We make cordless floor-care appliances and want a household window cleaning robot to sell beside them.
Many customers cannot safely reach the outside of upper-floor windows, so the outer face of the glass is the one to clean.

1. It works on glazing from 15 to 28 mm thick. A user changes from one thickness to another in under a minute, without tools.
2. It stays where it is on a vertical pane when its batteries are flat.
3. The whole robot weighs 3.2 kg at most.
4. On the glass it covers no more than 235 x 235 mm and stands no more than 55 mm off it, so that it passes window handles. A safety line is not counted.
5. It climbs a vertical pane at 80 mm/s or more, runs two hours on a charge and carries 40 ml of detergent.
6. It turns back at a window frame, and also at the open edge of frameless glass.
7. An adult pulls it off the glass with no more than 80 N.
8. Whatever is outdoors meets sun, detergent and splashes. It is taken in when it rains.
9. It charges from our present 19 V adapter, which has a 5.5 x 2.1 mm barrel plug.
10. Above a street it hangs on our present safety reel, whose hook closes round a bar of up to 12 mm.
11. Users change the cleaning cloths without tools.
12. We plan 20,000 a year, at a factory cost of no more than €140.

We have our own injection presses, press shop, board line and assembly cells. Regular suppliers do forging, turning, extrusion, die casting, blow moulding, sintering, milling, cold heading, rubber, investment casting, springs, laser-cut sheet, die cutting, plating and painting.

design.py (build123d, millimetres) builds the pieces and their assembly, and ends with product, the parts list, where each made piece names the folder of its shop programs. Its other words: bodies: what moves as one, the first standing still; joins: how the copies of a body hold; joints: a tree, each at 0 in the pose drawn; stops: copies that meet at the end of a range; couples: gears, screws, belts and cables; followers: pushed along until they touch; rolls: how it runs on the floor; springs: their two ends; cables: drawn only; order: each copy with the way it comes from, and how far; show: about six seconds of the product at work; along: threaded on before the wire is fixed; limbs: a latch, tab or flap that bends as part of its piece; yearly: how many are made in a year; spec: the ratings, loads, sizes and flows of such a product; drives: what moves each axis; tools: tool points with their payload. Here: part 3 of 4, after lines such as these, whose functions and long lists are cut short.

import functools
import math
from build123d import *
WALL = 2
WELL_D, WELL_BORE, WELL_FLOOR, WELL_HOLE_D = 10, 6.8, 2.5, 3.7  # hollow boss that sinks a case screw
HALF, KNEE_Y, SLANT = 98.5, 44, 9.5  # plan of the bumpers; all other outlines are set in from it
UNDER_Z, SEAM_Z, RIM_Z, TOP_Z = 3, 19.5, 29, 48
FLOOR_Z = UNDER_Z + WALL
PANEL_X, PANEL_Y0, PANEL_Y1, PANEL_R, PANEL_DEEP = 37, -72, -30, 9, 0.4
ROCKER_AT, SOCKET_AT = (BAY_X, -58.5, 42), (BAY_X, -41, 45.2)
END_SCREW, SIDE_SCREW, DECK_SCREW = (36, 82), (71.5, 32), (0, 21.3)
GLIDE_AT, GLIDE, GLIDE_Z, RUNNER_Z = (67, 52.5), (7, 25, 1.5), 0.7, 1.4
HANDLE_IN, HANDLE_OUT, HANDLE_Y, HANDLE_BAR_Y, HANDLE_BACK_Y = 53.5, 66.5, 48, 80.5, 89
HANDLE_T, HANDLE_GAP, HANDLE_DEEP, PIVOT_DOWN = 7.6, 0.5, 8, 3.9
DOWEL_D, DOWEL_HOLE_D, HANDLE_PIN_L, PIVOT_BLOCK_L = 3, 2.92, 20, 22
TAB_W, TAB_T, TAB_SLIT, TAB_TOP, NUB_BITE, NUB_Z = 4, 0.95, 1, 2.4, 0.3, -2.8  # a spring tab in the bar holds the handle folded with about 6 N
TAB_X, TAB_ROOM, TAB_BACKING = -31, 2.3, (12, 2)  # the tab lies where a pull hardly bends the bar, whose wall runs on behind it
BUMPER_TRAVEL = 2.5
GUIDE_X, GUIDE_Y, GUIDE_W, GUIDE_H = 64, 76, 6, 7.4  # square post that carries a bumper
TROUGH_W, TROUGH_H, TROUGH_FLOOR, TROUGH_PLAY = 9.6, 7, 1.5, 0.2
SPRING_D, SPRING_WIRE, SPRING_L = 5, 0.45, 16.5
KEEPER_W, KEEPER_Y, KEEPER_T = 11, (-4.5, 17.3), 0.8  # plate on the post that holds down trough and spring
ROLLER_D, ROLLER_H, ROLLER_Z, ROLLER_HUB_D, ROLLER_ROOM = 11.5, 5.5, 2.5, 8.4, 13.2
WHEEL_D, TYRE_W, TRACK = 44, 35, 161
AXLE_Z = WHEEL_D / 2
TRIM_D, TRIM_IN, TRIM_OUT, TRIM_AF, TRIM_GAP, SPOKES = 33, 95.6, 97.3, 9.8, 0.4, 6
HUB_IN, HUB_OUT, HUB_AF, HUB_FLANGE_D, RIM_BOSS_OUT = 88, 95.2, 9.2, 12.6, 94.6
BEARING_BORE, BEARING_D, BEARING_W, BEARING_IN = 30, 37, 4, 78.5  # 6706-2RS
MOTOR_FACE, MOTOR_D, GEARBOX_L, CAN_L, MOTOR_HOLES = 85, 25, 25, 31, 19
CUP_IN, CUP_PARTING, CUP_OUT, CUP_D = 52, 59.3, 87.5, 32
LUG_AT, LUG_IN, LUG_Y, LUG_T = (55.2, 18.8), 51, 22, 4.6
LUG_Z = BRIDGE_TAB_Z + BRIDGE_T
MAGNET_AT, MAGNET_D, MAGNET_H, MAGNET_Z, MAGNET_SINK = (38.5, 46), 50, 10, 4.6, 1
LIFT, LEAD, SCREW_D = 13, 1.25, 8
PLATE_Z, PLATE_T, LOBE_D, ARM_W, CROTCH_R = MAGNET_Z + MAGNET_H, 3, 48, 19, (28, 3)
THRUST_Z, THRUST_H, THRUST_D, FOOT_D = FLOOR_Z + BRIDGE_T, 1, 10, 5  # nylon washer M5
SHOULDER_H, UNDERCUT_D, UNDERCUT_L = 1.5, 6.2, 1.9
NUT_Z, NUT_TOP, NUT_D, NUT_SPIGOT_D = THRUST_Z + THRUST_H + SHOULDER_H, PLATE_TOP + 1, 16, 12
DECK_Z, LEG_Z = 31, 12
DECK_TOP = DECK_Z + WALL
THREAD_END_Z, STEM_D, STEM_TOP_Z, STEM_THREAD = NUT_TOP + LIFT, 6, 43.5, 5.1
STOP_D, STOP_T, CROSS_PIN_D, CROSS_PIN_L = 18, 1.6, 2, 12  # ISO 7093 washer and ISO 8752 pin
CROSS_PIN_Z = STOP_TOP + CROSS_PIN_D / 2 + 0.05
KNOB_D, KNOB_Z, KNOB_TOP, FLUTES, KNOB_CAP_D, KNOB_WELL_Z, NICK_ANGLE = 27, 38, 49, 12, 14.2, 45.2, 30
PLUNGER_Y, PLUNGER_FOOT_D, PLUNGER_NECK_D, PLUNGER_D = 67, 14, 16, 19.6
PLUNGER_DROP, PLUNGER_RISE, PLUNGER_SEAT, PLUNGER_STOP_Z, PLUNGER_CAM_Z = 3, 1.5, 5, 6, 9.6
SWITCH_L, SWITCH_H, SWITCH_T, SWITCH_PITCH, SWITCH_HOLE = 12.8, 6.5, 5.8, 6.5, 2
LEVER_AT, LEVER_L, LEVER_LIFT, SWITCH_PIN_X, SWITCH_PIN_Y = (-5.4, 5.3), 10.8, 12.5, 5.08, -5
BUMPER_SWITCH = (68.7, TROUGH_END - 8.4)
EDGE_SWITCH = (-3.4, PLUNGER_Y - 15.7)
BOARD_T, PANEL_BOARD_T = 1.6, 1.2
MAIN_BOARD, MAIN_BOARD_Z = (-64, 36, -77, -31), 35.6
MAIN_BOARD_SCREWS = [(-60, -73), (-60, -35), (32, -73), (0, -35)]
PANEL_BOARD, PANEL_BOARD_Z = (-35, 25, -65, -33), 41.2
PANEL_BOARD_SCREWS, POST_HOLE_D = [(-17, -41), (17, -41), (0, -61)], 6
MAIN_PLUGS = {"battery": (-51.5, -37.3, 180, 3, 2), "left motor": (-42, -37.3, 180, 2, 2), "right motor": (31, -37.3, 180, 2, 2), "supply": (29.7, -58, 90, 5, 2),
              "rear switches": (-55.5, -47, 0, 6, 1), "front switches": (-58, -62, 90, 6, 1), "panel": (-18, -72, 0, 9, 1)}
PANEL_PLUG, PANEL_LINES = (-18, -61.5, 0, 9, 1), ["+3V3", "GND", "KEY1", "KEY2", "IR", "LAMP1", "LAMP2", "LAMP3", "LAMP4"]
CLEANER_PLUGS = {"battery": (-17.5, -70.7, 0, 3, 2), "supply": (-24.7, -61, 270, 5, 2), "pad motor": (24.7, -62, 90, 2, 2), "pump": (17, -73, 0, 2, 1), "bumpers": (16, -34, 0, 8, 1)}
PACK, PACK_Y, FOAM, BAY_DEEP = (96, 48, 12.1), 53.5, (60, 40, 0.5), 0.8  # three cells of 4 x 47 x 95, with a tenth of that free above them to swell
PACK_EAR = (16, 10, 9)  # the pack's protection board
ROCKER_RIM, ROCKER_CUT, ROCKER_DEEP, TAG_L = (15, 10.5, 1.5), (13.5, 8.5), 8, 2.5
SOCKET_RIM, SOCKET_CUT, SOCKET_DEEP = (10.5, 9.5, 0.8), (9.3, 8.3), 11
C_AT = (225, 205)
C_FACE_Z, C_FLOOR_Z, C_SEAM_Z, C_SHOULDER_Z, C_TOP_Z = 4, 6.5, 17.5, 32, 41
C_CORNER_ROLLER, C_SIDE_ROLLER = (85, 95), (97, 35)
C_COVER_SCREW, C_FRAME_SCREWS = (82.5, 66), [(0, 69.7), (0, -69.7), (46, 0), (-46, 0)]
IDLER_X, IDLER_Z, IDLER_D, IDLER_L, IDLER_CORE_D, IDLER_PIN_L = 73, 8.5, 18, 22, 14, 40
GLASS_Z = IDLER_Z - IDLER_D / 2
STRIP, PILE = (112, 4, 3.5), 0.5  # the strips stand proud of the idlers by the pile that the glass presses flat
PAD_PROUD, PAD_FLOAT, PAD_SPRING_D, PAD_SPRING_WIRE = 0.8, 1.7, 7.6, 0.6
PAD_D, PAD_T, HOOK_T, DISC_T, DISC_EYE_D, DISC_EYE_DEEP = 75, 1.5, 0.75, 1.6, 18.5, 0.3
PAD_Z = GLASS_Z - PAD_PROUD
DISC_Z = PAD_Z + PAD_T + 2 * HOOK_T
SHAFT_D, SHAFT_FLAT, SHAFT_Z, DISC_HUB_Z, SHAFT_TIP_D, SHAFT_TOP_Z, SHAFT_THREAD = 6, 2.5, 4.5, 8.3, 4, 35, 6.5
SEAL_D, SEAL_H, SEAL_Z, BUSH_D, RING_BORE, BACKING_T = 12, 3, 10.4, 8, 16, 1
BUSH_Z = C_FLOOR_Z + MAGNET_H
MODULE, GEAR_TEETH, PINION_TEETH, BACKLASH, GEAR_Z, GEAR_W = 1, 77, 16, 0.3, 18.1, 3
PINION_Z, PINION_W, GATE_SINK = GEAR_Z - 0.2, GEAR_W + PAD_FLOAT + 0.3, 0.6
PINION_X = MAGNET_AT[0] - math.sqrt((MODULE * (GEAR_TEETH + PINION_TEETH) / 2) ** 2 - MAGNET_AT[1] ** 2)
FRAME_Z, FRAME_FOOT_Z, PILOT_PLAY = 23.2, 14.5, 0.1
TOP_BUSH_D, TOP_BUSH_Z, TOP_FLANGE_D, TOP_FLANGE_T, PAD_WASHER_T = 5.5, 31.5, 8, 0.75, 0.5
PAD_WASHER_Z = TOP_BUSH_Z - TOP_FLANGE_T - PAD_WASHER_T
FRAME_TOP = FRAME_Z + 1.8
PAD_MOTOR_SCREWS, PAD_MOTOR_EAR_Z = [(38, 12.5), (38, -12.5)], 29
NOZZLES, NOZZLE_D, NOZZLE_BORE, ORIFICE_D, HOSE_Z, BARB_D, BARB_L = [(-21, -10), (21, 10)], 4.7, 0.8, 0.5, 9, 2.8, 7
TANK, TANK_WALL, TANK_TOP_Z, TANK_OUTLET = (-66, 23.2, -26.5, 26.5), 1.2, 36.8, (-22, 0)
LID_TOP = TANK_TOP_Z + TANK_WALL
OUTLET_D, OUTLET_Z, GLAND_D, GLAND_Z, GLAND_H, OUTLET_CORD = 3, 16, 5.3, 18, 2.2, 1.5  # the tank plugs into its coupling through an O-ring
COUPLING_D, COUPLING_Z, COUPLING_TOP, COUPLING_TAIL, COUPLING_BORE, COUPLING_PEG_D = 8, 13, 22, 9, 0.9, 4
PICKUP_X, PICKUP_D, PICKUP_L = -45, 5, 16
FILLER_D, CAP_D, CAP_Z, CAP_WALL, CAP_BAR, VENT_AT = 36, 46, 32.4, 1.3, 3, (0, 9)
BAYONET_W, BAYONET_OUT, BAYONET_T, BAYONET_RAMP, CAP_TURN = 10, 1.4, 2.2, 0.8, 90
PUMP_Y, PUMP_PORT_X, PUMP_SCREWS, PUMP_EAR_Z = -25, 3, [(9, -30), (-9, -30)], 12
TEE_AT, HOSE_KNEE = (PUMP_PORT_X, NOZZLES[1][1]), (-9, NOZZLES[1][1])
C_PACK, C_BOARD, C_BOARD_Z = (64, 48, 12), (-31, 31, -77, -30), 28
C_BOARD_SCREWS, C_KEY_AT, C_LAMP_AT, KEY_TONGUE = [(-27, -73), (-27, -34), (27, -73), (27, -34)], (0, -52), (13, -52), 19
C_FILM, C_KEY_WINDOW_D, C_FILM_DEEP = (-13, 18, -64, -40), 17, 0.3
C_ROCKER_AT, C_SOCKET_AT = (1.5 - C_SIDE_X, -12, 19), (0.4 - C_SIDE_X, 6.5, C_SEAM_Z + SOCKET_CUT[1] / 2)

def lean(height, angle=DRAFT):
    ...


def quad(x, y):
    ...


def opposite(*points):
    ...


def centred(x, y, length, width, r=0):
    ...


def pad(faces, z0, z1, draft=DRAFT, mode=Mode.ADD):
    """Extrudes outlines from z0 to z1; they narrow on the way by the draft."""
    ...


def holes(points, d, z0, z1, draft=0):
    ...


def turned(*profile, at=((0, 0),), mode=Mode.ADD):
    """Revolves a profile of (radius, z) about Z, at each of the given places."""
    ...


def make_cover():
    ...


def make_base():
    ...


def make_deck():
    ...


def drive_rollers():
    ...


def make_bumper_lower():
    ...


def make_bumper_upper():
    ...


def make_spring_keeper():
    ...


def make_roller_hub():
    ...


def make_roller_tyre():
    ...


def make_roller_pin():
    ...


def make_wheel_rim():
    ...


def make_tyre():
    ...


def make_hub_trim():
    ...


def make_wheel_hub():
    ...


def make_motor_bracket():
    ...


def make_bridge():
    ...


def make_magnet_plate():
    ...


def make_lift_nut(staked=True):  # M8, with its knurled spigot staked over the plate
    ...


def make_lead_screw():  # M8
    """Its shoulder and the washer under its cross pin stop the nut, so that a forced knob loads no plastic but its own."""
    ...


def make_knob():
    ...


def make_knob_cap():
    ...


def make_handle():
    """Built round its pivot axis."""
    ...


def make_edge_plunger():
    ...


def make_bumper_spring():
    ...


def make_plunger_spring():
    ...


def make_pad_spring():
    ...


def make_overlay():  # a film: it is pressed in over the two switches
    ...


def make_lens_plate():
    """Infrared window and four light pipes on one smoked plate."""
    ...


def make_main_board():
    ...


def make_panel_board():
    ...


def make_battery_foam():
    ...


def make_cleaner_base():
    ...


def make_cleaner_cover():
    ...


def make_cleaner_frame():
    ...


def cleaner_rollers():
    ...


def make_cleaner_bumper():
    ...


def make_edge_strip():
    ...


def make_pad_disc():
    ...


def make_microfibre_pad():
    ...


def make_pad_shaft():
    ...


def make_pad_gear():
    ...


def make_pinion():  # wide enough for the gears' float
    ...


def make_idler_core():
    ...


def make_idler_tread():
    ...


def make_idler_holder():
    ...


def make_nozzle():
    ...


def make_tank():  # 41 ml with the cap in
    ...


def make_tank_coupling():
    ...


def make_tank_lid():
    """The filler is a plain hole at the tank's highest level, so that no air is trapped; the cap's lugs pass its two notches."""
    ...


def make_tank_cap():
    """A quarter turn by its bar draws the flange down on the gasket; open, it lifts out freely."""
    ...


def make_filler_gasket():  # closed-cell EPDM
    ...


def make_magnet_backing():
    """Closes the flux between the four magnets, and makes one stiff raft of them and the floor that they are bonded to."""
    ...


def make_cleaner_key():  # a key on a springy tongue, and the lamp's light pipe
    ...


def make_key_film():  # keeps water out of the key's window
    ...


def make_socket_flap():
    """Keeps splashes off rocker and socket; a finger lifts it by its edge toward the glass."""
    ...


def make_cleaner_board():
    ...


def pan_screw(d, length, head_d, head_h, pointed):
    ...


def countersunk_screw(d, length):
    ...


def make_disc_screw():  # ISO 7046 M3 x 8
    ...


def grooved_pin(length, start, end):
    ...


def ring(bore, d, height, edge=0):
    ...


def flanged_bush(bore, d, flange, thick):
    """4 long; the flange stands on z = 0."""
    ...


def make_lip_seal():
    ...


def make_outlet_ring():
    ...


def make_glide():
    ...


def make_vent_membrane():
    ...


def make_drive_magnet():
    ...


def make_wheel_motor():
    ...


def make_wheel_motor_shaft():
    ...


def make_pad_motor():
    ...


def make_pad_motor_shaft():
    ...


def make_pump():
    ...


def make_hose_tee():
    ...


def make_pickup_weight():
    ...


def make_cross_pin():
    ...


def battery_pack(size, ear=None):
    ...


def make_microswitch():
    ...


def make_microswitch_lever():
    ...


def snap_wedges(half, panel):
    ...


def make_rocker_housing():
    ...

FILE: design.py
def make_rocker():
    r, tilt = ROCKER_CUT[0] / 2 - 1.3, 11
    with BuildPart() as rocker:
        with BuildSketch(Plane(Location((0, 0, ROCKER_RIM[2] / 2), (0, -tilt, 0)) * Plane.XZ.location)):
            Circle(r)
            Polygon((0, 1), (r, 1 + lean(r, tilt)), (r, -2), (-r, -2), (-r, 1 + lean(r, tilt)), align=None, mode=Mode.INTERSECT)
        extrude(amount=ROCKER_CUT[1] / 2 - 1, both=True)
        with Locations((0, 0, ROCKER_RIM[2] / 2)):
            Cylinder(0.6, ROCKER_CUT[1] - 0.9, rotation=(90, 0, 0))
    return rocker.part


def make_socket():
    length, width = SOCKET_CUT
    with BuildPart() as socket:
        pad(centred(0, 0, *SOCKET_RIM[:2], 0.6), 0, SOCKET_RIM[2], 0)
        pad(centred(0, 0, length - 0.2, width - 0.2), 0, -SOCKET_DEEP, 0)
        add(snap_wedges(length / 2, 2.75))
        holes([(0, 0)], 6, SOCKET_RIM[2], -9)  # takes a 5.5 barrel plug
        pad([f for x in (-2.5, 2.5) for f in centred(x, 0, 0.5, 2)], -SOCKET_DEEP, -SOCKET_DEEP - TAG_L, 0)  # rear tags
    return socket.part


def socket_pin(d):
    with BuildPart() as pin:
        turned((0, -9), (d / 2, -9), (d / 2, -0.6), (d / 4, 0), (0, 0))
    return pin.part


# ================================================================ places
UPSIDE_DOWN, KNOB = Rot(180, 0, 0), Rot(0, 0, NICK_ANGLE)
CLEANER = Pos(*C_AT, C_TOP_Z) * UPSIDE_DOWN
ENDS = [Location(), Rot(0, 0, 180)]  # rear (handle) and front (panel)
AXLES = [end * Location((0, 0, AXLE_Z), (0, 90, 0)) for end in ENDS]  # right and left
BUMPERS = ENDS + [CLEANER * end for end in ENDS]
BUMPER_FLOORS = [FLOOR_Z, FLOOR_Z, C_FLOOR_Z, C_FLOOR_Z]
GUIDES = [place * Pos(x, GUIDE_Y, floor) for place, floor in zip(BUMPERS, BUMPER_FLOORS) for x in (GUIDE_X, -GUIDE_X)]
SPRINGS = [guide * Location((0, GUIDE_W / 2, TROUGH_PLAY + TROUGH_FLOOR + SPRING_D / 2), (-90, 0, 0)) for guide in GUIDES]
ROLLERS = [end * Pos(*p) for end in ENDS for p in drive_rollers()] + [CLEANER * end * Pos(*p) for end in ENDS for p in cleaner_rollers()] + [CLEANER * Pos(*p) for p in quad(*C_SIDE_ROLLER)]
SWITCH_PAIR = [Location((*BUMPER_SWITCH, SWITCH_T), (0, 180, 0)), Pos(-BUMPER_SWITCH[0], BUMPER_SWITCH[1])]  # one lies turned over, so that both levers point inward
SWITCHES = [end * Pos(0, 0, FLOOR_Z) * place for end in ENDS for place in (*SWITCH_PAIR, Pos(*EDGE_SWITCH))] + [CLEANER * end * Pos(0, 0, C_FLOOR_Z) * place for end in ENDS for place in SWITCH_PAIR]
HANDLES = [Pos(0, HANDLE_Y, TOP_Z - PIVOT_DOWN), CLEANER * Pos(0, HANDLE_Y, C_TOP_Z - PIVOT_DOWN)]
ROCKERS = [Pos(*ROCKER_AT) * Rot(0, 0, 90), CLEANER * Plane(C_ROCKER_AT, x_dir=(0, 0, -1), z_dir=(-1, 0, 0)).location]
SOCKETS = [Pos(*SOCKET_AT) * Rot(0, 0, 180), CLEANER * Plane(C_SOCKET_AT, x_dir=(0, -1, 0), z_dir=(-1, 0, 0)).location]
IDLERS = [CLEANER * Pos(x, 0) for x in (IDLER_X, -IDLER_X)]
IDLER_AXIS = Location((0, 0, IDLER_Z), (0, 90, 0))
NOZZLE_WAY = Vector(HOSE_KNEE) - Vector(NOZZLES[0])
SPRAYS = [CLEANER * Pos(*p) * Rot(0, 0, angle) for p, angle in zip(NOZZLES, (math.degrees(math.atan2(NOZZLE_WAY.Y, NOZZLE_WAY.X)), 180))]
COUPLING = CLEANER * Pos(*TANK_OUTLET)


def meshed(driver, driver_teeth, phase, follower):
    """The turn of a pad gear that sets a gap against its driver's tooth."""
    way = math.degrees(math.atan2(follower[1] - driver[1], follower[0] - driver[0]))
    return way + 180 + (180 - (phase - way) * driver_teeth) / GEAR_TEETH


def disc_places():
    a, b, c, d = quad(*MAGNET_AT)
    first, last = (meshed((PINION_X, 0), PINION_TEETH, 0, p) for p in (a, d))
    phases = first, meshed(a, GEAR_TEETH, first, b), meshed(d, GEAR_TEETH, last, c), last
    return [CLEANER * Pos(*p) * Rot(0, 0, phase) for p, phase in zip((a, b, c, d), phases)]


DISCS = disc_places()

if __name__ == "__main__":
    case_screw, board_screw = pan_screw(2.9, 9.5, 5.5, 2.4, True), pan_screw(2.2, 6.5, 4.2, 1.8, True)
    m3_screw, disc_screw = pan_screw(3, 6, 5.6, 2.4, False), make_disc_screw()
    wheel_motor, wheel_shaft, magnet, seal = make_wheel_motor(), make_wheel_motor_shaft(), make_drive_magnet(), make_lip_seal()
    microswitch, lever, glide = make_microswitch(), make_microswitch_lever(), make_glide()
    rocker_housing, rocker, socket = make_rocker_housing(), make_rocker(), make_socket()
    pin_start = (HANDLE_IN + HANDLE_OUT - HANDLE_PIN_L) / 2
    assembly = Compound(children=[
        Location() * make_base(),  # Base-1
        *[Pos(*p, GLIDE_Z) * glide for p in quad(*GLIDE_AT)],  # Glide
        Location() * make_cover(),  # Cover-1
        Location() * make_deck(),  # Deck-1
        Location() * make_bridge(),  # Bridge-1
        *[Pos(*p, RIM_Z - WELL_FLOOR) * UPSIDE_DOWN * case_screw for p in quad(*END_SCREW) + quad(*SIDE_SCREW)],  # Case screw
        *[Pos(*p, LEG_Z - WELL_FLOOR) * UPSIDE_DOWN * case_screw for p in opposite(DECK_SCREW)],  # Deck screw
        *[Pos(*p, LUG_Z + LUG_T + 0.05) * pan_screw(2.9, 13, 5.5, 2.4, True) for p in quad(*LUG_AT)],  # Bracket screw
        *[axle * make_motor_bracket() for axle in AXLES],  # Motor bracket
        *[axle * wheel_motor for axle in AXLES],  # Wheel motor
        *[axle * wheel_shaft for axle in AXLES],  # Wheel motor shaft
        *[axle * Pos(*p, CUP_OUT) * m3_screw for axle in AXLES for p in opposite((0, MOTOR_HOLES / 2))],  # Motor screw
        *[axle * Pos(0, 0, BEARING_IN) * ring(BEARING_BORE, 33.4, BEARING_W, 0.2) for axle in AXLES],  # Wheel bearing inner ring
        *[axle * Pos(0, 0, BEARING_IN) * ring(33.5, BEARING_D, BEARING_W, 0.2) for axle in AXLES],  # Wheel bearing outer ring
        *[axle * make_wheel_hub() for axle in AXLES],  # Wheel hub
        *[axle * make_wheel_rim() for axle in AXLES],  # Wheel rim
        *[axle * make_tyre() for axle in AXLES],  # Tyre
        *[axle * make_hub_trim() for axle in AXLES],  # Hub trim
        *[axle * Pos(0, 0, TRIM_OUT) * pan_screw(2.5, 8, 5, 2.1, False) for axle in AXLES],  # Wheel screw
        Pos(0, 0, THRUST_Z) * ring(FOOT_D + 0.3, THRUST_D, THRUST_H),  # Thrust washer-1
        KNOB * make_lead_screw(),  # Lead screw-1
        Pos(0, 0, THREAD_END_Z) * ring(STEM_D + 0.4, STOP_D, STOP_T),  # Stop washer-1
        KNOB * Location((0, 0, CROSS_PIN_Z), (0, 90, 0)) * make_cross_pin(),  # Cross pin-1
        Location() * make_lift_nut(),  # Lift nut-1
        Pos(0, 0, PLATE_Z) * make_magnet_plate(),  # Magnet plate-1
        *[Pos(*p, MAGNET_Z) * magnet for p in quad(*MAGNET_AT)[::2]],  # Drive magnet
        *[Pos(*p, MAGNET_Z) * magnet for p in quad(*MAGNET_AT)[1::2]],  # Reversed drive magnet
        *[Pos(*p, MAGNET_Z + MAGNET_SINK) * UPSIDE_DOWN * countersunk_screw(3, 12) for p in quad(*MAGNET_AT)],  # Magnet screw
        KNOB * make_knob(),  # Knob-1
        Pos(0, 0, KNOB_WELL_Z) * m3_screw,  # Knob screw-1
        KNOB * make_knob_cap(),  # Knob cap-1
        *[place * make_handle() for place in HANDLES],  # Handle
        *[place * Location((side * pin_start, 0, 0), (0, side * 90, 0)) * grooved_pin(HANDLE_PIN_L, HANDLE_PIN_L / 3, 2 * HANDLE_PIN_L / 3) for place in HANDLES for side in (1, -1)],  # Handle pin
        *[end * make_bumper_lower() for end in ENDS],  # Bumper lower
        *[end * make_bumper_upper() for end in ENDS],  # Bumper upper
        *[place * make_bumper_spring() for place in SPRINGS],  # Bumper spring
        *[guide * Pos(0, 0, GUIDE_H) * make_spring_keeper() for guide in GUIDES],  # Spring keeper
        *[guide * Pos(0, 0, GUIDE_H + KEEPER_T) * pan_screw(2.9, 6.5, 5.5, 2.4, True) for guide in GUIDES],  # Guide screw
        *[place * Pos(0, 0, ROLLER_Z) * make_roller_hub() for place in ROLLERS],  # Roller hub
        *[place * Pos(0, 0, ROLLER_Z) * make_roller_tyre() for place in ROLLERS],  # Roller tyre
        *[place * make_roller_pin() for place in ROLLERS],  # Roller pin
        *[place * microswitch for place in SWITCHES],  # Microswitch
        *[place * lever for place in SWITCHES],  # Microswitch lever
        *[end * Pos(0, PLUNGER_Y) * make_edge_plunger() for end in ENDS],  # Edge plunger
        *[end * Pos(0, PLUNGER_Y, PLUNGER_SEAT) * make_plunger_spring() for end in ENDS],  # Plunger spring
        Pos(0, 0, MAIN_BOARD_Z) * make_main_board(),  # Main board-1
        Pos(0, 0, PANEL_BOARD_Z) * make_panel_board(),  # Panel board-1
        *[Pos(*p, MAIN_BOARD_Z + BOARD_T) * board_screw for p in MAIN_BOARD_SCREWS],  # Board screw
        *[Pos(*p, PANEL_BOARD_Z + PANEL_BOARD_T) * board_screw for p in PANEL_BOARD_SCREWS],  # Board screw
        Pos(0, PACK_Y, DECK_TOP - BAY_DEEP) * make_battery_foam(),  # Battery foam-1
        Pos(0, PACK_Y, DECK_TOP - BAY_DEEP + FOAM[2]) * battery_pack(PACK, PACK_EAR),  # Drive battery-1
        Pos(0, 0, TOP_Z - PANEL_DEEP) * make_overlay(),  # Overlay-1
        Location() * make_lens_plate(),  # Lens plate-1
        *[place * rocker_housing for place in ROCKERS],  # Rocker switch
        *[place * rocker for place in ROCKERS],  # Rocker
        SOCKETS[0] * socket,  # Charging socket-1
        SOCKETS[0] * socket_pin(2),  # Charging socket pin-1
        SOCKETS[1] * socket,  # Cleaner socket-1
        SOCKETS[1] * socket_pin(2),  # Cleaner socket pin-1
        CLEANER * make_cleaner_base(),  # Cleaner base-1
        CLEANER * make_cleaner_cover(),  # Cleaner cover-1
        CLEANER * make_cleaner_frame(),  # Cleaner frame-1
        *[CLEANER * Pos(*p, FRAME_FOOT_Z - WELL_FLOOR) * UPSIDE_DOWN * case_screw for p in C_FRAME_SCREWS],  # Cleaner screw
        *[CLEANER * Pos(*p, C_SEAM_Z - WELL_FLOOR) * UPSIDE_DOWN * case_screw for p in quad(*C_COVER_SCREW)],  # Cleaner screw
        *[CLEANER * end * make_cleaner_bumper() for end in ENDS],  # Cleaner bumper
        *[CLEANER * end * Pos(0, HALF - 0.2 - STRIP[1] / 2, GLASS_Z - PILE) * make_edge_strip() for end in ENDS],  # Edge strip
        *[disc * Pos(0, 0, C_FLOOR_Z) * ring(RING_BORE, MAGNET_D, MAGNET_H) for disc in DISCS],  # Cleaner magnet
        CLEANER * Pos(0, 0, BUSH_Z) * make_magnet_backing(),  # Magnet backing-1
        *[disc * Pos(0, 0, SEAL_Z) * seal for disc in DISCS],  # Lip seal
        *[disc * Pos(0, 0, BUSH_Z) * flanged_bush(SHAFT_D, BUSH_D, 12, 1) for disc in DISCS],  # Lower bush
        *[disc * Pos(0, 0, TOP_BUSH_Z) * UPSIDE_DOWN * flanged_bush(SHAFT_TIP_D, TOP_BUSH_D, TOP_FLANGE_D, TOP_FLANGE_T) for disc in DISCS],  # Upper bush
        *[disc * Pos(0, 0, PAD_WASHER_Z) * ring(SHAFT_TIP_D + 0.3, TOP_FLANGE_D, PAD_WASHER_T) for disc in DISCS],  # Pad washer
        *[disc * Pos(0, 0, GEAR_Z + GEAR_W) * make_pad_spring() for disc in DISCS],  # Pad spring

        *[disc * make_pad_shaft() for disc in DISCS],  # Pad shaft
        *[disc * Pos(0, 0, GEAR_Z) * make_pad_gear() for disc in DISCS],  # Pad gear
        *[disc * make_pad_disc() for disc in DISCS],  # Pad disc
        *[disc * Pos(0, 0, DISC_Z + DISC_EYE_DEEP + 0.25) * UPSIDE_DOWN * disc_screw for disc in DISCS],  # Disc screw
        *[disc * Pos(0, 0, DISC_Z - HOOK_T) * ring(DISC_EYE_D, PAD_D, HOOK_T) for disc in DISCS],  # Hook facing
        *[disc * Pos(0, 0, PAD_Z + PAD_T) * ring(DISC_EYE_D, PAD_D, HOOK_T) for disc in DISCS],  # Loop backing
        *[disc * Pos(0, 0, PAD_Z) * make_microfibre_pad() for disc in DISCS],  # Microfibre pad
        CLEANER * make_pad_motor(),  # Pad motor-1
        CLEANER * Pos(PINION_X, 0) * make_pad_motor_shaft(),  # Pad motor shaft-1
        CLEANER * Pos(PINION_X, 0, PINION_Z) * make_pinion(),  # Pinion-1
        *[CLEANER * Pos(*p, PAD_MOTOR_EAR_Z + 1.8) * board_screw for p in PAD_MOTOR_SCREWS],  # Pad motor screw
        *[place * make_idler_holder() for place in IDLERS],  # Idler holder
        *[place * IDLER_AXIS * make_idler_core() for place in IDLERS],  # Idler core
        *[place * IDLER_AXIS * make_idler_tread() for place in IDLERS],  # Idler tread
        *[place * IDLER_AXIS * Pos(0, 0, -IDLER_PIN_L / 2) * grooved_pin(IDLER_PIN_L, IDLER_PIN_L - 8, IDLER_PIN_L - 0.5) for place in IDLERS],  # Idler pin
        *[place * make_nozzle() for place in SPRAYS],  # Nozzle
        CLEANER * make_pump(),  # Pump-1
        *[CLEANER * Pos(*p, PUMP_EAR_Z + 1.6) * board_screw for p in PUMP_SCREWS],  # Pump screw
        CLEANER * Pos(*TEE_AT) * make_hose_tee(),  # Hose tee-1
        COUPLING * make_tank_coupling(),  # Tank coupling-1
        COUPLING * Pos(0, 0, GLAND_Z + OUTLET_CORD / 2) * make_outlet_ring(),  # Outlet ring-1
        CLEANER * make_tank(),  # Tank-1
        CLEANER * Location((PICKUP_X, TANK_OUTLET[1], TANK_TOP_Z - PICKUP_D / 2), (0, -90, 0)) * make_pickup_weight(),  # Pickup weight-1
        CLEANER * make_tank_lid(),  # Tank lid-1
        CLEANER * make_tank_cap(),  # Tank cap-1
        CLEANER * Pos(0, 0, LID_TOP) * make_filler_gasket(),  # Filler gasket-1
        CLEANER * Pos(*VENT_AT, CAP_Z) * make_vent_membrane(),  # Vent membrane-1
        CLEANER * Pos(0, PACK_Y, FRAME_TOP) * make_battery_foam(),  # Battery foam-2
        CLEANER * Pos(0, PACK_Y, FRAME_TOP + FOAM[2]) * battery_pack(C_PACK),  # Cleaner battery-1
        CLEANER * Pos(0, 0, C_BOARD_Z) * make_cleaner_board(),  # Cleaner board-1
        *[CLEANER * Pos(*p, C_BOARD_Z + BOARD_T) * board_screw for p in C_BOARD_SCREWS],  # Board screw
        CLEANER * make_cleaner_key(),  # Cleaner key-1
        CLEANER * Pos(0, 0, C_TOP_Z - C_FILM_DEEP) * make_key_film(),  # Key film-1
        CLEANER * make_socket_flap(),  # Socket flap-1
    ])


# ================================================================ product
def point(place, x=0, y=0, z=0):
    return [round(v, 3) for v in (place * Pos(x, y, z)).position]


def way(place, x, y, z):
    return [round(b - a, 3) for a, b in zip(point(place), point(place, x, y, z))]


def copies(name, *numbers):
    return [f"{name}-{n}" for n in numbers]


def each(number, *names):
    return [f"{name}-{number}" for name in names]


def made(name, material, finish, **more):
    return {name: {"folder": name.lower().replace(" ", "_"), "material": material, "finish": finish, **more}}


def bought(names, label, material, finish, *grams, **more):
    return {name: {"bought": label, "material": material, "finish": finish, "grams": g, **more} for name, g in zip(names.split(", "), grams)}


def thread(male, d, pitch, start, end):
    return {"male": male, "d": d, "pitch": pitch, "from": list(start), "to": list(end)}


def joint(name, kind, on, place, at, axis, **more):
    return {"name": name, "type": kind, "on": on, "moves": name, "at": point(place, *at), "axis": way(place, *axis), **more}


def put(names, direction=None, travel=60):
    step = {"put": [names] if isinstance(names, str) else names}
    return {**step, "from": list(direction), "travel": travel} if direction else step


def group(name, steps, direction, travel=60):
    return [{"group": name, "steps": steps}, put("@" + name, direction, travel)]


RED, GREY, PALE, DARK, BLACK, WHITE = (f"#{c} plastic" for c in ("c4161f", "77767d", "b9b7bb", "34343a", "151518", "ecebe6"))
WHEEL_MOTOR = "planetary gear motor 25 mm, 12 V, 216:1, 45 rpm, 0.7 N m, 0.6 A, suppressed, permanent-magnet detent brake 0.0025 N m at the rotor, 6 mm flatted shaft tapped M2.5"
MICROSWITCH = "sealed subminiature microswitch with lever, 13 x 6, 3 A"
PAD_MOTOR = "right-angle gear motor 7.4 V, 40:1, 260 rpm, 0.05 N m, 0.45 A, suppressed"
PIECES = {
    **made("Base", "PC-ABS", GREY), **made("Cover", "ABS", RED), **made("Deck", "PC-ABS", DARK),
    **made("Bridge", "stainless steel 304", "stainless steel"), **made("Motor bracket", "aluminium A380", "aluminium"),
    **made("Wheel hub", "sintered stainless steel", "stainless steel"), **made("Wheel rim", "PC-ABS", BLACK), **made("Tyre", "TPU", "#3c3d44 rubber"), **made("Hub trim", "ABS", "chrome"),
    **made("Lead screw", "stainless steel 303", "stainless steel", threads=[thread(True, SCREW_D, LEAD, (0, 0, NUT_Z + UNDERCUT_L), (0, 0, THREAD_END_Z))]),
    **made("Lift nut", "phosphor bronze", "bronze", set=True, threads=[thread(False, SCREW_D, LEAD, (0, 0, NUT_Z), (0, 0, NUT_TOP))]),
    **made("Magnet plate", "structural steel S355", "zinc steel"), **made("Knob", "ABS", "#8d8c92 plastic"), **made("Knob cap", "ABS", WHITE), **made("Handle", "ASA-PC", PALE),
    **made("Bumper lower", "ABS", GREY), **made("Bumper upper", "ABS", GREY), **made("Bumper spring", "stainless steel 304", "stainless steel"),
    **made("Spring keeper", "stainless steel 304", "stainless steel"), **made("Pad spring", "stainless steel 304", "stainless steel"),
    **made("Roller hub", "acetal (POM)", BLACK), **made("Roller tyre", "TPU", "black rubber"), **made("Roller pin", "stainless steel 304", "stainless steel"),
    **made("Edge plunger", "acetal (POM)", BLACK), **made("Plunger spring", "stainless steel 304", "stainless steel"),
    **made("Main board", "FR4", "green"), **made("Panel board", "FR4", "green"), **made("Cleaner board", "FR4", "green"),
    **made("Battery foam", "foam", "black foam"), **made("Overlay", "PET", "#bdb9b8 plastic", flexible=True), **made("Lens plate", "PC", BLACK),
    **made("Cleaner base", "ASA-PC", GREY), **made("Cleaner cover", "ASA", RED), **made("Cleaner frame", "PC-ABS", DARK), **made("Cleaner bumper", "ASA", GREY),
    **made("Edge strip", "fabric", "white fabric"), **made("Magnet backing", "galvanised steel DX51D", "zinc steel"),
    **made("Pad shaft", "stainless steel 303", "stainless steel"), **made("Pad gear", "acetal (POM)", WHITE), **made("Pinion", "PA6", BLACK), **made("Pad disc", "ABS", DARK),
    **made("Microfibre pad", "fabric", "white fabric"),
    **made("Idler holder", "ASA-PC", GREY), **made("Idler core", "acetal (POM)", BLACK), **made("Idler tread", "TPU", "black rubber"), **made("Nozzle", "ABS", WHITE),
    **made("Tank", "PP", WHITE), **made("Tank lid", "PP", WHITE), **made("Tank cap", "PP", PALE), **made("Cleaner key", "PC", PALE),
    **made("Tank coupling", "ABS", WHITE), **made("Filler gasket", "foam", "black foam"), **made("Key film", "PET", "#bdb9b8 plastic", flexible=True), **made("Socket flap", "TPU", "black rubber"),
    **{name: {"bought": "TAPPING 2.9x9.5"} for name in ("Case screw", "Deck screw")}, "Bracket screw": {"bought": "TAPPING 2.9x13"},
    **{name: {"bought": "TAPPING 2.2x6.5"} for name in ("Board screw", "Pad motor screw", "Pump screw")},
    **{name: {"bought": "ISO7045 M3x6, nylon patch"} for name in ("Motor screw", "Knob screw")},
    "Cleaner screw": {"bought": "TAPPING 2.9x9.5", "material": "stainless steel 304", "finish": "stainless steel"},
    **bought("Disc screw", "countersunk cross-recess screw ISO 7046 M3 x 8, stainless, nylon locking patch", "stainless steel 304", "stainless steel", 0.45, threads=[thread(True, 3, 0.5, (0, 0, -1.65), (0, 0, -8))]),
    "Guide screw": {"bought": "TAPPING 2.9x6.5"}, "Wheel screw": {"bought": "ISO7045 M2.5x8, nylon patch"}, "Magnet screw": {"bought": "ISO10642 M3x12, nylon patch"},
    "Thrust washer": {"bought": "NYLON M5"},
    **bought("Handle pin", f"grooved pin 3 x {HANDLE_PIN_L}, centre grooves, stainless steel, ISO 8742", "stainless steel 304", "stainless steel", 1.2),
    **bought("Idler pin", f"grooved pin 3 x {IDLER_PIN_L}, grooved at one end, stainless steel", "stainless steel 304", "stainless steel", 2.2),
    "Outlet ring": {"bought": f"ORING {OUTLET_D}x{OUTLET_CORD}", "material": "rubber EPDM"},
    **bought("Pad washer", "small washer ISO 7092 M4, 8 x 0.5, stainless", "stainless steel 304", "stainless steel", 0.14),
    **bought("Glide", "self-adhesive PTFE glide 25 x 7 x 1.5, bevelled, etched back", "PTFE", WHITE, 0.5),
    **bought("Wheel motor", WHEEL_MOTOR, "steel", "nickel", 95, threads=[thread(False, 3, 0.5, (*p, MOTOR_FACE), (*p, MOTOR_FACE - 5)) for p in opposite((0, MOTOR_HOLES / 2))]),
    **bought("Wheel motor shaft", WHEEL_MOTOR, "steel", "steel", 3.4, threads=[thread(False, 2.5, 0.45, (0, 0, HUB_OUT - 0.3), (0, 0, HUB_OUT - 7.3))]),
    **bought("Wheel bearing inner ring, Wheel bearing outer ring", "sealed ball bearing 6706-2RS, 30 x 37 x 4, 1.1 kN", "bearing steel 100Cr6", "steel", 4, 4),
    **bought("Stop washer", "large or penny washer ISO7093 M6, 18 x 1.6, zinc steel", "steel", "zinc steel", 2.8),
    **bought("Cross pin", f"slotted spring pin ISO 8752 {CROSS_PIN_D} x {CROSS_PIN_L}, heavy duty, 2.82 kN", "spring steel", "blackened steel", 0.2),
    **bought("Drive magnet", "neodymium disc magnet N52, 50 x 10, countersunk for M3 on the north face", "neodymium", "nickel", 146),
    **bought("Reversed drive magnet", "neodymium disc magnet N52, 50 x 10, countersunk for M3 on the south face", "neodymium", "nickel", 146),
    **bought("Cleaner magnet", "neodymium ring magnet N52, 50 x 16 x 10, north face marked", "neodymium", "nickel", 132),
    **bought("Microswitch", MICROSWITCH, "pbt", BLACK, 0.5), **bought("Microswitch lever", MICROSWITCH, "stainless steel 301", "stainless steel", 0.1),
    **bought("Rocker switch", "changeover rocker switch 15 x 10.5, snap-in, rear tags, 3 A", "pa6", BLACK, 1.8), **bought("Rocker", "changeover rocker switch 15 x 10.5, snap-in, rear tags, 3 A", "pa6", "#d8303a plastic", 0.3),
    **bought("Charging socket", "DC barrel socket 5.5 x 2.1, snap-in, rear tags, 24 V 2.5 A", "pbt", BLACK, 1.2), **bought("Charging socket pin", "DC barrel socket 5.5 x 2.1, snap-in, rear tags, 24 V 2.5 A", "brass", "nickel", 0.2),
    **bought("Cleaner socket", "DC barrel socket 5.5 x 2.1, snap-in, rear tags, 24 V 2.5 A", "pbt", BLACK, 1.2), **bought("Cleaner socket pin", "DC barrel socket 5.5 x 2.1, snap-in, rear tags, 24 V 2.5 A", "brass", "nickel", 0.2),
    **bought("Drive battery", "lithium polymer battery pack 11.1 V 2.2 Ah with protection, balancing and thermistor", "lithium polymer", "#3a62b0 plastic", 135),
    **bought("Cleaner battery", "lithium polymer battery pack 7.4 V 1.8 Ah with protection, balancing and thermistor", "lithium polymer", "#3a62b0 plastic", 78),
    **bought("Lip seal", "rotary shaft seal 6 x 12 x 3, single lip, nbr", "rubber NBR", "black rubber", 0.4),
    **bought("Lower bush", "flanged plain bush 6 x 8 x 4, flange 12, plastic", "filled pa6 with solid lubricant", DARK, 0.22),
    **bought("Upper bush", "flanged plain bush 4 x 5.5 x 4, flange 8, plastic", "filled pa6 with solid lubricant", DARK, 0.1),
    **bought("Pad motor", PAD_MOTOR, "steel", "nickel", 55), **bought("Pad motor shaft", PAD_MOTOR, "steel", "steel", 1.4),
    **bought("Hook facing, Loop backing", "hook-and-loop disc pair 75 mm, self-adhesive", "fabric", "black fabric", 0.8, 0.8),
    **bought("Pump", "miniature diaphragm pump 6 V 0.2 A, 50 ml/min, with check valves", "pbt", WHITE, 12),
    **bought("Vent membrane", "watertight venting membrane 8 mm on a PP carrier, for heat welding", "PP", WHITE, 0.02),
    **bought("Hose tee", "barbed hose tee 2 mm, polycarbonate", "PC", WHITE, 0.2),
    **bought("Pickup weight", f"weighted tank pickup {PICKUP_D} x {PICKUP_L} for 1 mm hose", "stainless steel 304", "stainless steel", 2),
}

SIDES = ["right wheel", "left wheel"]
BUMPER_NAMES = ["rear bumper", "front bumper", "cleaner rear bumper", "cleaner front bumper"]
BUMPER_PIECES = copies("Bumper lower", 1, 2) + copies("Cleaner bumper", 1, 2)
ROLLER_CARRIERS = [0] * 4 + [1] * 4 + [2] * 2 + [3] * 2 + [None] * 4  # the bumper that carries each; the last four stand on the cleaner's base
BASES, COVERS = ["Base-1", "Cleaner base-1"], ["Cover-1", "Cleaner cover-1"]
PLUNGERS, HANDLE_NAMES, ROCKER_NAMES = ["rear plunger", "front plunger"], ["handle", "cleaner handle"], ["rocker", "cleaner rocker"]
LEVER_PUSHERS = ["Bumper lower-1", "Bumper lower-1", "Edge plunger-1", "Bumper lower-2", "Bumper lower-2", "Edge plunger-2", *copies("Cleaner bumper", 1, 1, 2, 2)]
DRIVE_MAGNETS = copies("Drive magnet", 1, 2) + copies("Reversed drive magnet", 1, 2)
TWO, FOUR = (1, 2), (1, 2, 3, 4)


def rollers_on(carrier):
    return [n for n, c in enumerate(ROLLER_CARRIERS, 1) if c == carrier]


# Only the magnets tie the two units together, and the pickup weight swings on its hose; all stand on the first body
BODIES = {
    "chassis": ["Base-1"],
    **{name: each(n, "Wheel motor shaft", "Wheel bearing outer ring", "Wheel hub", "Wheel rim", "Tyre", "Hub trim", "Wheel screw") for n, name in zip(TWO, SIDES)},
    "knob": each(1, "Lead screw", "Stop washer", "Cross pin", "Knob", "Knob screw", "Knob cap"),
    "magnet lift": each(1, "Lift nut", "Magnet plate") + DRIVE_MAGNETS + copies("Magnet screw", *FOUR),
    **{name: [f"Handle-{n}", *copies("Handle pin", 2 * n - 1, 2 * n)] for n, name in zip(TWO, HANDLE_NAMES)},
    **{name: [BUMPER_PIECES[k], f"Bumper upper-{k + 1}" if k < 2 else f"Edge strip-{k - 1}", *copies("Roller pin", *rollers_on(k))] for k, name in enumerate(BUMPER_NAMES)},
    **{f"roller {n}": each(n, "Roller hub", "Roller tyre") for n in range(1, len(ROLLERS) + 1)},
    **{name: [f"Edge plunger-{n}"] for n, name in zip(TWO, PLUNGERS)},
    **{f"switch lever {n}": [f"Microswitch lever-{n}"] for n in range(1, len(SWITCHES) + 1)},
    **{name: [f"Rocker-{n}"] for n, name in zip(TWO, ROCKER_NAMES)},
    "pad drive": each(1, "Pad motor shaft", "Pinion"),
    **{f"pad {n}": each(n, "Pad washer") for n in FOUR},  # washer and spring turn with their disc
    **{f"pad {n} float": each(n, "Pad shaft", "Pad gear", "Pad disc", "Disc screw", "Hook facing", "Loop backing", "Microfibre pad") for n in FOUR},
    **{f"idler {n}": each(n, "Idler core", "Idler tread") for n in TWO},
    "tank cap": each(1, "Tank cap", "Vent membrane"),
}

JOINS = [
    *[[f"{a}-{n}", f"{b}-{n}", how] for n in TWO for a, b, how in (
        ("Wheel bearing inner ring", "Motor bracket", "press"), ("Wheel bearing outer ring", "Wheel rim", "press"), ("Tyre", "Wheel rim", "overmould"), ("Bumper upper", "Bumper lower", "weld"),
        ("Edge strip", "Cleaner bumper", "glue"), ("Idler tread", "Idler core", "overmould"), ("Idler pin", "Idler holder", "press"))],
    *[[f"Handle pin-{n}", f"Handle-{(n + 1) // 2}", "press"] for n in FOUR],
    *[[f"Roller tyre-{n}", f"Roller hub-{n}", "overmould"] for n in range(1, len(ROLLERS) + 1)],
    *[[f"Roller pin-{n}", BASES[1] if k is None else BUMPER_PIECES[k], "press"] for n, k in enumerate(ROLLER_CARRIERS, 1)],
    *[[f"Microswitch-{n}", BASES[n > 6], "glue"] for n in range(1, len(SWITCHES) + 1)],
    *[[f"Glide-{n}", BASES[0], "glue"] for n in FOUR],
    *[[f"Pad gear-{n}", f"Pad shaft-{n}", "press"] for n in FOUR],
    *[[f"{name}-{n}", BASES[1], how] for name, numbers, how in (("Cleaner magnet", FOUR, "glue"), ("Lip seal", FOUR, "press"), ("Lower bush", FOUR, "press"), ("Idler holder", TWO, "weld"), ("Nozzle", TWO, "glue"), ("Hose tee", (1,), "glue"), ("Tank coupling", (1,), "glue")) for n in numbers],
    *[[f"Upper bush-{n}", "Cleaner frame-1", "press"] for n in FOUR],
    *[["Magnet backing-1", f"Cleaner magnet-{n}", "glue"] for n in FOUR],
    *[[f"Hook facing-{n}", f"Pad disc-{n}", "glue"] for n in FOUR],
    *[[f"Microfibre pad-{n}", f"Loop backing-{n}", "glue"] for n in FOUR],
    ["Lift nut-1", "Magnet plate-1", "stake"], ["Cross pin-1", "Lead screw-1", "press"], ["Knob cap-1", "Knob-1", "snap"],
    ["Pinion-1", "Pad motor shaft-1", "press"], ["Tank lid-1", "Tank-1", "weld"], ["Vent membrane-1", "Tank cap-1", "weld"],
    ["Overlay-1", "Cover-1", "glue"], ["Lens plate-1", "Cover-1", "glue"], ["Rocker switch-1", "Cover-1", "snap"], ["Charging socket-1", "Cover-1", "snap"], ["Cleaner key-1", "Cleaner cover-1", "glue"],
    ["Key film-1", "Cleaner cover-1", "glue"], ["Socket flap-1", "Cleaner cover-1", "glue"], ["Filler gasket-1", "Cleaner cover-1", "glue"],
    ["Battery foam-1", "Deck-1", "glue"], ["Drive battery-1", "Battery foam-1", "glue"], ["Battery foam-2", "Cleaner frame-1", "glue"], ["Cleaner battery-1", "Battery foam-2", "glue"],
]

X, Y, Z, ORIGIN = (1, 0, 0), (0, 1, 0), (0, 0, 1), (0, 0, 0)
DOWN = (0, 0, -1)
TAB_ROOT = (TAB_X, HANDLE_BAR_Y - HANDLE_Y + TAB_T / 2, TAB_TOP)
KNOB_TURN = 360 * LIFT / LEAD
JOINTS = [
    *[joint(name, "hinge", "chassis", Location(), (side * TRACK / 2, 0, AXLE_Z), X) for name, side in zip(SIDES, (1, -1))],
    joint("knob", "hinge", "chassis", Location(), (0, 0, KNOB_Z), DOWN, range=[0, KNOB_TURN]),
    joint("magnet lift", "slide", "chassis", Location(), (0, 0, PLATE_Z), Z, range=[0, LIFT]),
    joint("handle", "hinge", "chassis", HANDLES[0], ORIGIN, X, range=[0, 90], holds_by=["Handle-1", "Cover-1"]),
    # The safety reel that is advised at height clips round the cleaner's handle.
    joint("cleaner handle", "hinge", "chassis", HANDLES[1], ORIGIN, X, range=[0, 90], holds_by=["Handle-2", "Cleaner cover-1"], lifted=True),
    # A push on a corner, or of about 7 N on a drive bumper's flank, swings it a degree about the far post and works the near switch.
    *[joint(name, "slide", "chassis", place, (0, GUIDE_Y, floor), (0, -1, 0), range=[0, BUMPER_TRAVEL]) for name, place, floor in zip(BUMPER_NAMES, BUMPERS, BUMPER_FLOORS)],
    *[joint(f"roller {n}", "hinge", "chassis" if k is None else BUMPER_NAMES[k], place, (0, 0, ROLLER_Z + ROLLER_H / 2), Z) for n, (place, k) in enumerate(zip(ROLLERS, ROLLER_CARRIERS), 1)],
    # A plunger drops when it runs over the edge of the glass
    *[joint(name, "slide", "chassis", end, (0, PLUNGER_Y, FLOOR_Z), DOWN, range=[-PLUNGER_RISE, PLUNGER_DROP], lifted=True) for name, end in zip(PLUNGERS, ENDS)],
    *[joint(f"switch lever {n}", "hinge", "chassis", place, (*LEVER_AT, SWITCH_T / 2), DOWN, range=[0, 10.5]) for n, place in enumerate(SWITCHES, 1)],
    *[joint(name, "hinge", "chassis", place, (0, 0, ROCKER_RIM[2] / 2), Y, range=[0, 22]) for name, place in zip(ROCKER_NAMES, ROCKERS)],
    joint("pad drive", "hinge", "chassis", CLEANER, (PINION_X, 0, GEAR_Z + GEAR_W / 2), Z),
    *[joint(f"pad {n}", "hinge", "chassis", disc, (0, 0, GEAR_Z + GEAR_W / 2), Z) for n, disc in zip(FOUR, DISCS)],
    *[joint(f"pad {n} float", "slide", f"pad {n}", disc, (0, 0, GEAR_Z + GEAR_W / 2), Z, range=[0, PAD_FLOAT]) for n, disc in zip(FOUR, DISCS)],
    *[joint(f"idler {n}", "hinge", "chassis", place, (0, 0, IDLER_Z), X) for n, place in zip(TWO, IDLERS)],
    joint("tank cap", "turn-slide", "chassis", CLEANER, (0, 0, LID_TOP), Z, range={"slide": [0, 12], "turn": [0, CAP_TURN]}, after={"tank cap.turn": CAP_TURN}, comes_out=True, lifted=True, holds_by=["Tank cap-1", "Filler gasket-1"]),
]


def overmoulded(n, core, skin, direction, travel):
    return group(f"{skin.lower()} set {n}", [put(f"{core}-{n}"), put(f"{skin}-{n}", direction, travel)], direction, travel)


def roller_steps(numbers, glass):
    return [step for n in numbers for step in (*overmoulded(n, "Roller hub", "Roller tyre", glass, 20), put(f"Roller pin-{n}", glass, 20))]


def handle_steps(n, outward):
    back = way(HANDLES[n - 1], 0, 2, 0)
    return [{"put": [f"Handle-{n}"], "path": [back, [20 * v for v in outward]]}, put(f"Handle pin-{2 * n - 1}", (-1, 0, 0), 26), put(f"Handle pin-{2 * n}", X, 26)]


def drive_unit_order():
    steps = [put("Base-1"), put(copies("Glide", *FOUR), DOWN, 10), put("Bridge-1", Z)]
    for n, side in zip(TWO, (1, -1)):
        out, inward = (side, 0, 0), (-side, 0, 0)
        steps += group(f"wheel drive {n}", [put(f"Motor bracket-{n}"), put(each(n, "Wheel motor", "Wheel motor shaft"), inward), put(copies("Motor screw", 2 * n - 1, 2 * n), out, 20),
                                            put(each(n, "Wheel bearing inner ring", "Wheel bearing outer ring"), out, 20)], Z)
    steps.append(put(copies("Bracket screw", *FOUR), Z))
    for n, side in zip(TWO, (1, -1)):
        out = (side, 0, 0)
        steps += [put(f"Wheel hub-{n}", out), *overmoulded(n, "Wheel rim", "Tyre", out, 60), put(f"Hub trim-{n}", out), put(f"Wheel screw-{n}", out)]
    steps += [put(each(n, "Microswitch", "Microswitch lever"), Z) for n in range(1, 7)]
    steps += [put(copies("Edge plunger", *TWO), Z), put(copies("Plunger spring", *TWO), Z)]
    for n, end in zip(TWO, (1, -1)):  # the springs go into the hung bumper: outer end first, then pressed short and down the post's lead-in
        steps += group(BUMPER_NAMES[n - 1] + " set", [put(f"Bumper lower-{n}"), put(f"Bumper upper-{n}", Z, 20), *roller_steps(rollers_on(n - 1), DOWN)], Z)
        steps += [{"put": copies(name, 2 * n - 1, 2 * n), "path": [[0, 0, 10], [0, -end * back, 0], [0, 0, 30]]} for name, back in (("Bumper spring", 7), ("Spring keeper", 4.5))]
    steps += [put(copies("Guide screw", *FOUR), Z), put("Thrust washer-1", Z)]
    steps += group("magnet carriage", [put("Magnet plate-1"), put("Lift nut-1", DOWN, 20), put(DRIVE_MAGNETS, DOWN, 20), put(copies("Magnet screw", *FOUR), DOWN, 20),
                                       put("Lead screw-1", DOWN, 40), put("Stop washer-1", Z, 20), put("Cross pin-1", way(KNOB, *X), 20)], Z)
    steps += [put("Deck-1", Z), put(copies("Deck screw", *TWO), DOWN, 30), put("Main board-1", Z), put(copies("Board screw", *FOUR), Z), put("Panel board-1", Z), put(copies("Board screw", 5, 6, 7), Z), put("Battery foam-1", Z), put("Drive battery-1", Z)]
    steps += group("cover set", [put("Cover-1"), *handle_steps(1, Z), put("Lens plate-1", DOWN, 40), put("Overlay-1", Z, 10), put(each(1, "Rocker switch", "Rocker"), Z, 30), put(each(1, "Charging socket", "Charging socket pin"), Z, 30)], Z)
    return steps + [put(copies("Case screw", *range(1, 9)), DOWN, 45), put("Knob-1", Z, 30), put("Knob screw-1", Z, 30), put("Knob cap-1", Z, 30)]


def cleaning_unit_order():
    glass, inside = Z, DOWN
    steps = [put("Cleaner base-1"), put(copies("Lip seal", *FOUR), glass, 30)]
    steps += [put(copies(name, *numbers), inside, 30) for name, numbers in (("Lower bush", FOUR), ("Nozzle", TWO), ("Hose tee", (1,)), ("Tank coupling", (1,)), ("Outlet ring", (1,)), ("Pump", (1,)), ("Pump screw", TWO))]
    steps += [put(each(n, "Microswitch", "Microswitch lever"), inside, 30) for n in range(7, len(SWITCHES) + 1)]
    for n in TWO:
        steps += group(f"idler set {n}", [put(f"Idler holder-{n}"), *overmoulded(n, "Idler core", "Idler tread", glass, 30), put(f"Idler pin-{n}", X, 45)], inside, 30)
    steps += [put(copies("Cleaner magnet", *FOUR), inside, 30), put("Magnet backing-1", inside, 30)]
    for n in TWO:
        steps += group(BUMPER_NAMES[n + 1] + " set", [put(f"Cleaner bumper-{n}"), put(f"Edge strip-{n}", glass, 10), *roller_steps(rollers_on(n + 1), glass)], inside, 40)
    steps += [*roller_steps(rollers_on(None), glass), *[put(copies(name, 5, 6, 7, 8), inside, 30) for name in ("Bumper spring", "Spring keeper", "Guide screw")]]
    steps += [step for n in FOUR for step in group(f"pad shaft set {n}", [put(f"Pad shaft-{n}"), put(f"Pad gear-{n}", inside, 30)], inside, 30)]
    steps += [put(copies(name, *FOUR), inside, 30) for name in ("Pad spring", "Pad washer")]
    steps += group("frame set", [put("Cleaner frame-1"), put(copies("Upper bush", *FOUR), glass, 20), put(each(1, "Pad motor", "Pad motor shaft"), inside, 30), put(copies("Pad motor screw", *TWO), inside, 30), put("Pinion-1", glass, 20)], inside, 30)
    steps.append(put(copies("Cleaner screw", *FOUR), glass, 30))
    steps += group("tank set", [put("Tank-1"), put("Pickup weight-1", inside, 20), put("Tank lid-1", inside, 20)], inside, 30)
    steps += [put(names, inside, 30) for names in ("Battery foam-2", "Cleaner battery-1", "Cleaner board-1", copies("Board screw", 8, 9, 10, 11), each(2, "Rocker switch", "Rocker"), each(1, "Cleaner socket", "Cleaner socket pin"))]
    steps += group("cleaner cover set", [put("Cleaner cover-1"), *handle_steps(2, inside), put("Cleaner key-1", glass, 30), put("Key film-1", inside, 10), put("Filler gasket-1", glass, 30)], inside, 40)
    steps += [put(copies("Cleaner screw", 5, 6, 7, 8), glass, 30), put("Socket flap-1", (-1, 0, 0), 10)]
    steps += [put(copies(name, *FOUR), glass, 30) for name in ("Pad disc", "Disc screw")]
    steps += [put(each(n, "Hook facing", "Loop backing"), glass, 30) for n in FOUR] + [put(copies("Microfibre pad", *FOUR), glass, 30)]
    turn = {"at": point(CLEANER), "axis": way(CLEANER, *Z), "angle": CAP_TURN}
    return steps + [{"group": "cap set", "steps": [put("Tank cap-1"), put("Vent membrane-1", glass, 10)]}, {**put("@cap set", inside, 20), "turn": turn}]


def lead(d, colour, place, *corners):
    """A wire or hose in straight runs, with bends of a little over three diameters."""
    corners, through = [Vector(c) for c in corners], []
    runs = [(b - a).normalized() for a, b in zip(corners, corners[1:])]
    stations = [(corners[0], runs[0])]
    for corner, before, after in zip(corners[1:], runs, runs[1:]):
        back = max(3.3 * d * math.tan(math.radians(before.get_angle(after)) / 2), 1)
        stations += [(corner - before * back, before), (corner + after * back, after)]
    for at, heading in stations + [(corners[-1], runs[-1])]:
        through.append(["chassis", point(place, *at), way(place, *heading)])
    return {"d": d, "finish": colour, "through": through}


def plug_pins(plug):
    x, y, angle, count, pitch = plug
    return [(x + s * math.cos(math.radians(angle)), y + s * math.sin(math.radians(angle))) for s in ((k - (count - 1) / 2) * pitch for k in range(count))]


POLES, PACK_WIRES, ROCKER_WIRES = ["red rubber", "black rubber"], ["red rubber", "white rubber", "black rubber"], ["orange rubber", "red rubber", "yellow rubber"]


def switch_tags(places):
    return [point(place, pin, SWITCH_PIN_Y + 0.2, SWITCH_T / 2) for place in places for pin in (-SWITCH_PIN_X, 0)]


def drive_unit_leads():
    here, level, high = Location(), MAIN_BOARD_Z + BOARD_T + 2.2, TOP_Z - WALL - 1.3
    tag_x, pins_of = MOTOR_FACE - GEARBOX_L - CAN_L - 1.5, {name: plug_pins(plug) for name, plug in MAIN_PLUGS.items()}
    leads = [lead(1, colour, here, (x + 8, PACK_Y - PACK[1] / 2 - PACK_EAR[1], level), (x + 8, 14, level), (x, 0, level), (x, y, level)) for (x, y), colour in zip(pins_of["battery"], PACK_WIRES)]
    for side, name in ((1, "right motor"), (-1, "left motor")):
        for (x, y), colour, tag_y, over in zip(sorted(pins_of[name], key=lambda p: -abs(p[0])), POLES, (8, -8), (43, 38)):
            leads.append(lead(1, colour, here, (side * tag_x, tag_y, AXLE_Z), (side * tag_x, tag_y, 32.4), (side * over, tag_y, 35.5), (side * over, -16, 36), (x, -26, level), (x, y, level)))
    starts = []  # of the leads from the cover, which lie in a loop so that it can be set down beside the base
    for tag_y in (-4.5, 0, 4.5):
        tag = point(ROCKERS[0], tag_y, 0, 1 - ROCKER_DEEP - TAG_L)
        starts.append([tag, (47, *tag[1:])])
    for tag_x, bow in ((-2.5, -50), (2.5, -48.2)):
        tag = point(SOCKETS[0], tag_x, 0, 1 - SOCKET_DEEP - TAG_L)
        starts.append([tag, (tag[0] - 3.5, bow, tag[2]), (47, bow, tag[2])])
    for k, (start, (x, y), colour) in enumerate(zip(starts, pins_of["supply"], ROCKER_WIRES + POLES)):
        out, back = 33.3 + 1.1 * k, level + 4.4 - 1.1 * k
        leads.append(lead(1, colour, here, *start, (47, -12, out), (40.4, -12, back), (40.4, y, back), (x, y, level)))
    for k, (tag, (x, y)) in enumerate(zip(switch_tags(SWITCHES[:6]), pins_of["rear switches"] + pins_of["front switches"])):
        end, z = (1 if k < 6 else -1), 17 + k % 6 / 2
        if k % 6 > 3:  # edge switch: past its plunger
            across = [(*tag[:2], z), (-8.5, end * 52, z), (-17, end * 66, z), (-24, end * 75, z)]
        elif tag[0] > 0:  # right bumper switch: along the end wall, behind the plunger
            across = [(*tag[:2], z), (tag[0] - 2, end * 66, z), *[(side * lane, end * reach, z) for side, lane, reach in ((1, 52, 75), (1, 24, 75), (1, 12, 78.3), (-1, 12, 78.3), (-1, 24, 75))]]
        else:
            across = []
        if k < 6:
            rise = [(-48, 75, z), (x - 3, 68, z + 4), (x, 62 + k, 34.5)] if across else [(*tag[:2], 34.5), (-62, 45, 34.5)]
            rise += [(x, 30, 34.5), (x, 14, high)]
        else:
            rise = [(-48, -75, z), (-68, y, z), (-68, y, high)] if across else [(*tag[:2], high)]
        leads.append(lead(0.8, POLES[k % 2], here, tag, *across, *rise, (x, y, high), (x, y, level - 1)))
    (x, y, *_), top = MAIN_PLUGS["panel"], PANEL_BOARD_Z + PANEL_BOARD_T + 1.4
    return leads + [lead(0.8, "white rubber", here, (x + dx, PANEL_PLUG[1], top), (x + dx, y, top), (x + dx, y, level - 1)) for dx in range(-4, 5)]


def cleaning_unit_leads():
    level, high, hose = C_BOARD_Z + BOARD_T + 2.2, C_TOP_Z - WALL - 2.2, "clear silicone"
    pins_of, leads = {name: plug_pins(plug) for name, plug in CLEANER_PLUGS.items()}, []
    for k, ((x, y), colour) in enumerate(zip(pins_of["battery"], PACK_WIRES)):
        side, front = -70 - 1.2 * k, -82 - 1.2 * k
        leads.append(lead(1, colour, CLEANER, (-C_PACK[0] / 2, 34 + 1.2 * k, level), (side, 34 + 1.2 * k, level), (side, -70, level), (-55, front, level), (x, front, level), (x, y, level)))
    for k, ((x, y), colour) in enumerate(zip(pins_of["supply"], ROCKER_WIRES)):
        tag = (C_ROCKER_AT[0] + ROCKER_DEEP + TAG_L - 1, C_ROCKER_AT[1], C_ROCKER_AT[2] + 4.5 * (1 - k))
        leads.append(lead(1, colour, CLEANER, tag, (tag[0], -24, tag[2]), (-82 - k, -40, level - 2), (-68, y, level), (x, y, level)))
    for k, colour in enumerate(POLES):
        (x, y), tag = pins_of["supply"][3 + k], (C_SOCKET_AT[0] + SOCKET_DEEP + TAG_L - 1, C_SOCKET_AT[1] + 5 * k - 2.5)
        leads.append(lead(1, colour, CLEANER, (*tag, C_SOCKET_AT[2]), (*tag, 32 + 1.5 * k), (-86, -28, 32 + 1.5 * k), (-72 - 2 * k, y, level), (x, y, level)))
        x, y = pins_of["pad motor"][k]
        leads.append(lead(1, colour, CLEANER, (83.8, 7 - 14 * k, FRAME_TOP + 6), (87.5 - 2 * k, -12, level), (87.5 - 2 * k, -22, level), (66, y, level), (x, y, level)))
        (x, y), lane = pins_of["pump"][k], 9 + k
        leads.append(lead(0.8, colour, CLEANER, (6 * k - 3, PUMP_Y - 32.8, 12), (lane, -62, 12), (lane, -82, 12), (lane, -82, high), (x, y, high), (x, y, level - 1)))
    for k, (tag, (x, y)) in enumerate(zip(switch_tags([CLEANER.inverse() * place for place in SWITCHES[6:]]), pins_of["bumpers"])):
        side, end, z = math.copysign(1, tag[0]), math.copysign(1, tag[1]), 26.5 + k % 2
        outside = (side * 82, end * (46 - 2 * (k % 2)))  # of the gears
        lane = 90 if side > 0 else -78
        forward = [(*outside, z), (lane, 25, z), (lane, -20, z), (side * 78, y, high)] if end > 0 else [(*outside, high - 3), (side * 72, y, high)]
        leads.append(lead(0.8, POLES[k % 2], CLEANER, tag, (tag[0], end * 51, tag[2]), (*outside, tag[2]), *forward, (x, y, high), (x, y, level - 1)))
    (tee_x, tee_y), (outlet_x, outlet_y), port = TEE_AT, TANK_OUTLET, PUMP_Y + 5
    far_nozzle = Vector(*NOZZLES[0], HOSE_Z) + NOZZLE_WAY.normalized() * BARB_L
    runs = [[(outlet_x + COUPLING_TAIL, outlet_y, COUPLING_Z), (-PUMP_PORT_X, outlet_y, COUPLING_Z), (-PUMP_PORT_X, port + 4, HOSE_Z), (-PUMP_PORT_X, port, HOSE_Z)], [(tee_x, port, HOSE_Z), (tee_x, tee_y - 6, HOSE_Z)],
            [(tee_x + 6, tee_y, HOSE_Z), (NOZZLES[1][0] - BARB_L, tee_y, HOSE_Z)], [(tee_x - 6, tee_y, HOSE_Z), (*HOSE_KNEE, HOSE_Z), far_nozzle]]
    lying = TANK_TOP_Z - PICKUP_D / 2
    pickup = lead(2, hose, CLEANER, (*TANK_OUTLET, FRAME_TOP), (*TANK_OUTLET, lying), (PICKUP_X - 3, outlet_y, lying))
    return leads + [lead(3, hose, CLEANER, *run) for run in runs] + [pickup]


# Both units charge from the same 19 V adapter, and only when switched off: socket -> diode -> blocking diode -> LT3652 charger, 1 A, which reads
#   the pack's thermistor and stops outside 0 to 40 C -> rocker's off contact. The adapter then also feeds the logic and the pack lamps,
#   from between the two diodes, so that the pack cannot feed them backward through the charger.
# Drive unit: pack 11.1 V and thermistor -> main board J1 -> fuse 2 A -> rocker (J2, with the socket), which picks run or charge and so cuts both drives.
#   Motor rail 11.1 V, 1.3 A running and 2 A at the bridges' limit; a run ends at 9.6 V. Logic 3.3 V, 60 mA, from the regulator.
#   Right and left motor <- DRV8870 bridges (J3, J4), limited to 1 A, which gives 1.2 N m. They have no encoder. Their detent brakes
#   need no current: each holds 0.54 N m at the wheel against the 0.35 N m of the pair's weight, and a firm pull by hand turns it.
#   Four bumper switches and two edge switches -> controller inputs (J5, J6). Keys, lamps, infrared receiver -> panel board (J7).
# Cleaning unit: pack 7.4 V and thermistor -> cleaner board J1 -> fuse 1.5 A -> rocker (J2, with the socket). Logic 3.3 V, 40 mA.
#   Pad motor 0.45 A (J3) <- low-side switch with a shunt; pump 0.2 A (J4) <- low-side switch, pulsed down to 6 V.
#   Four bumper switches -> controller inputs (J5); they stop the drive unit by radio. No cable joins the units.
#   Two Hall sensors, key and lamp sit on the board; the sensors' mean gives the pull, their difference a slip between the units.
#   The drive unit starts only when that pull lies within set limits.
#   Detergent: weighted pickup on hose of 1 x 2 -> tank outlet -> coupling -> pump -> tee -> two nozzles, in hose of 2 x 3.
CABLES = drive_unit_leads() + cleaning_unit_leads()
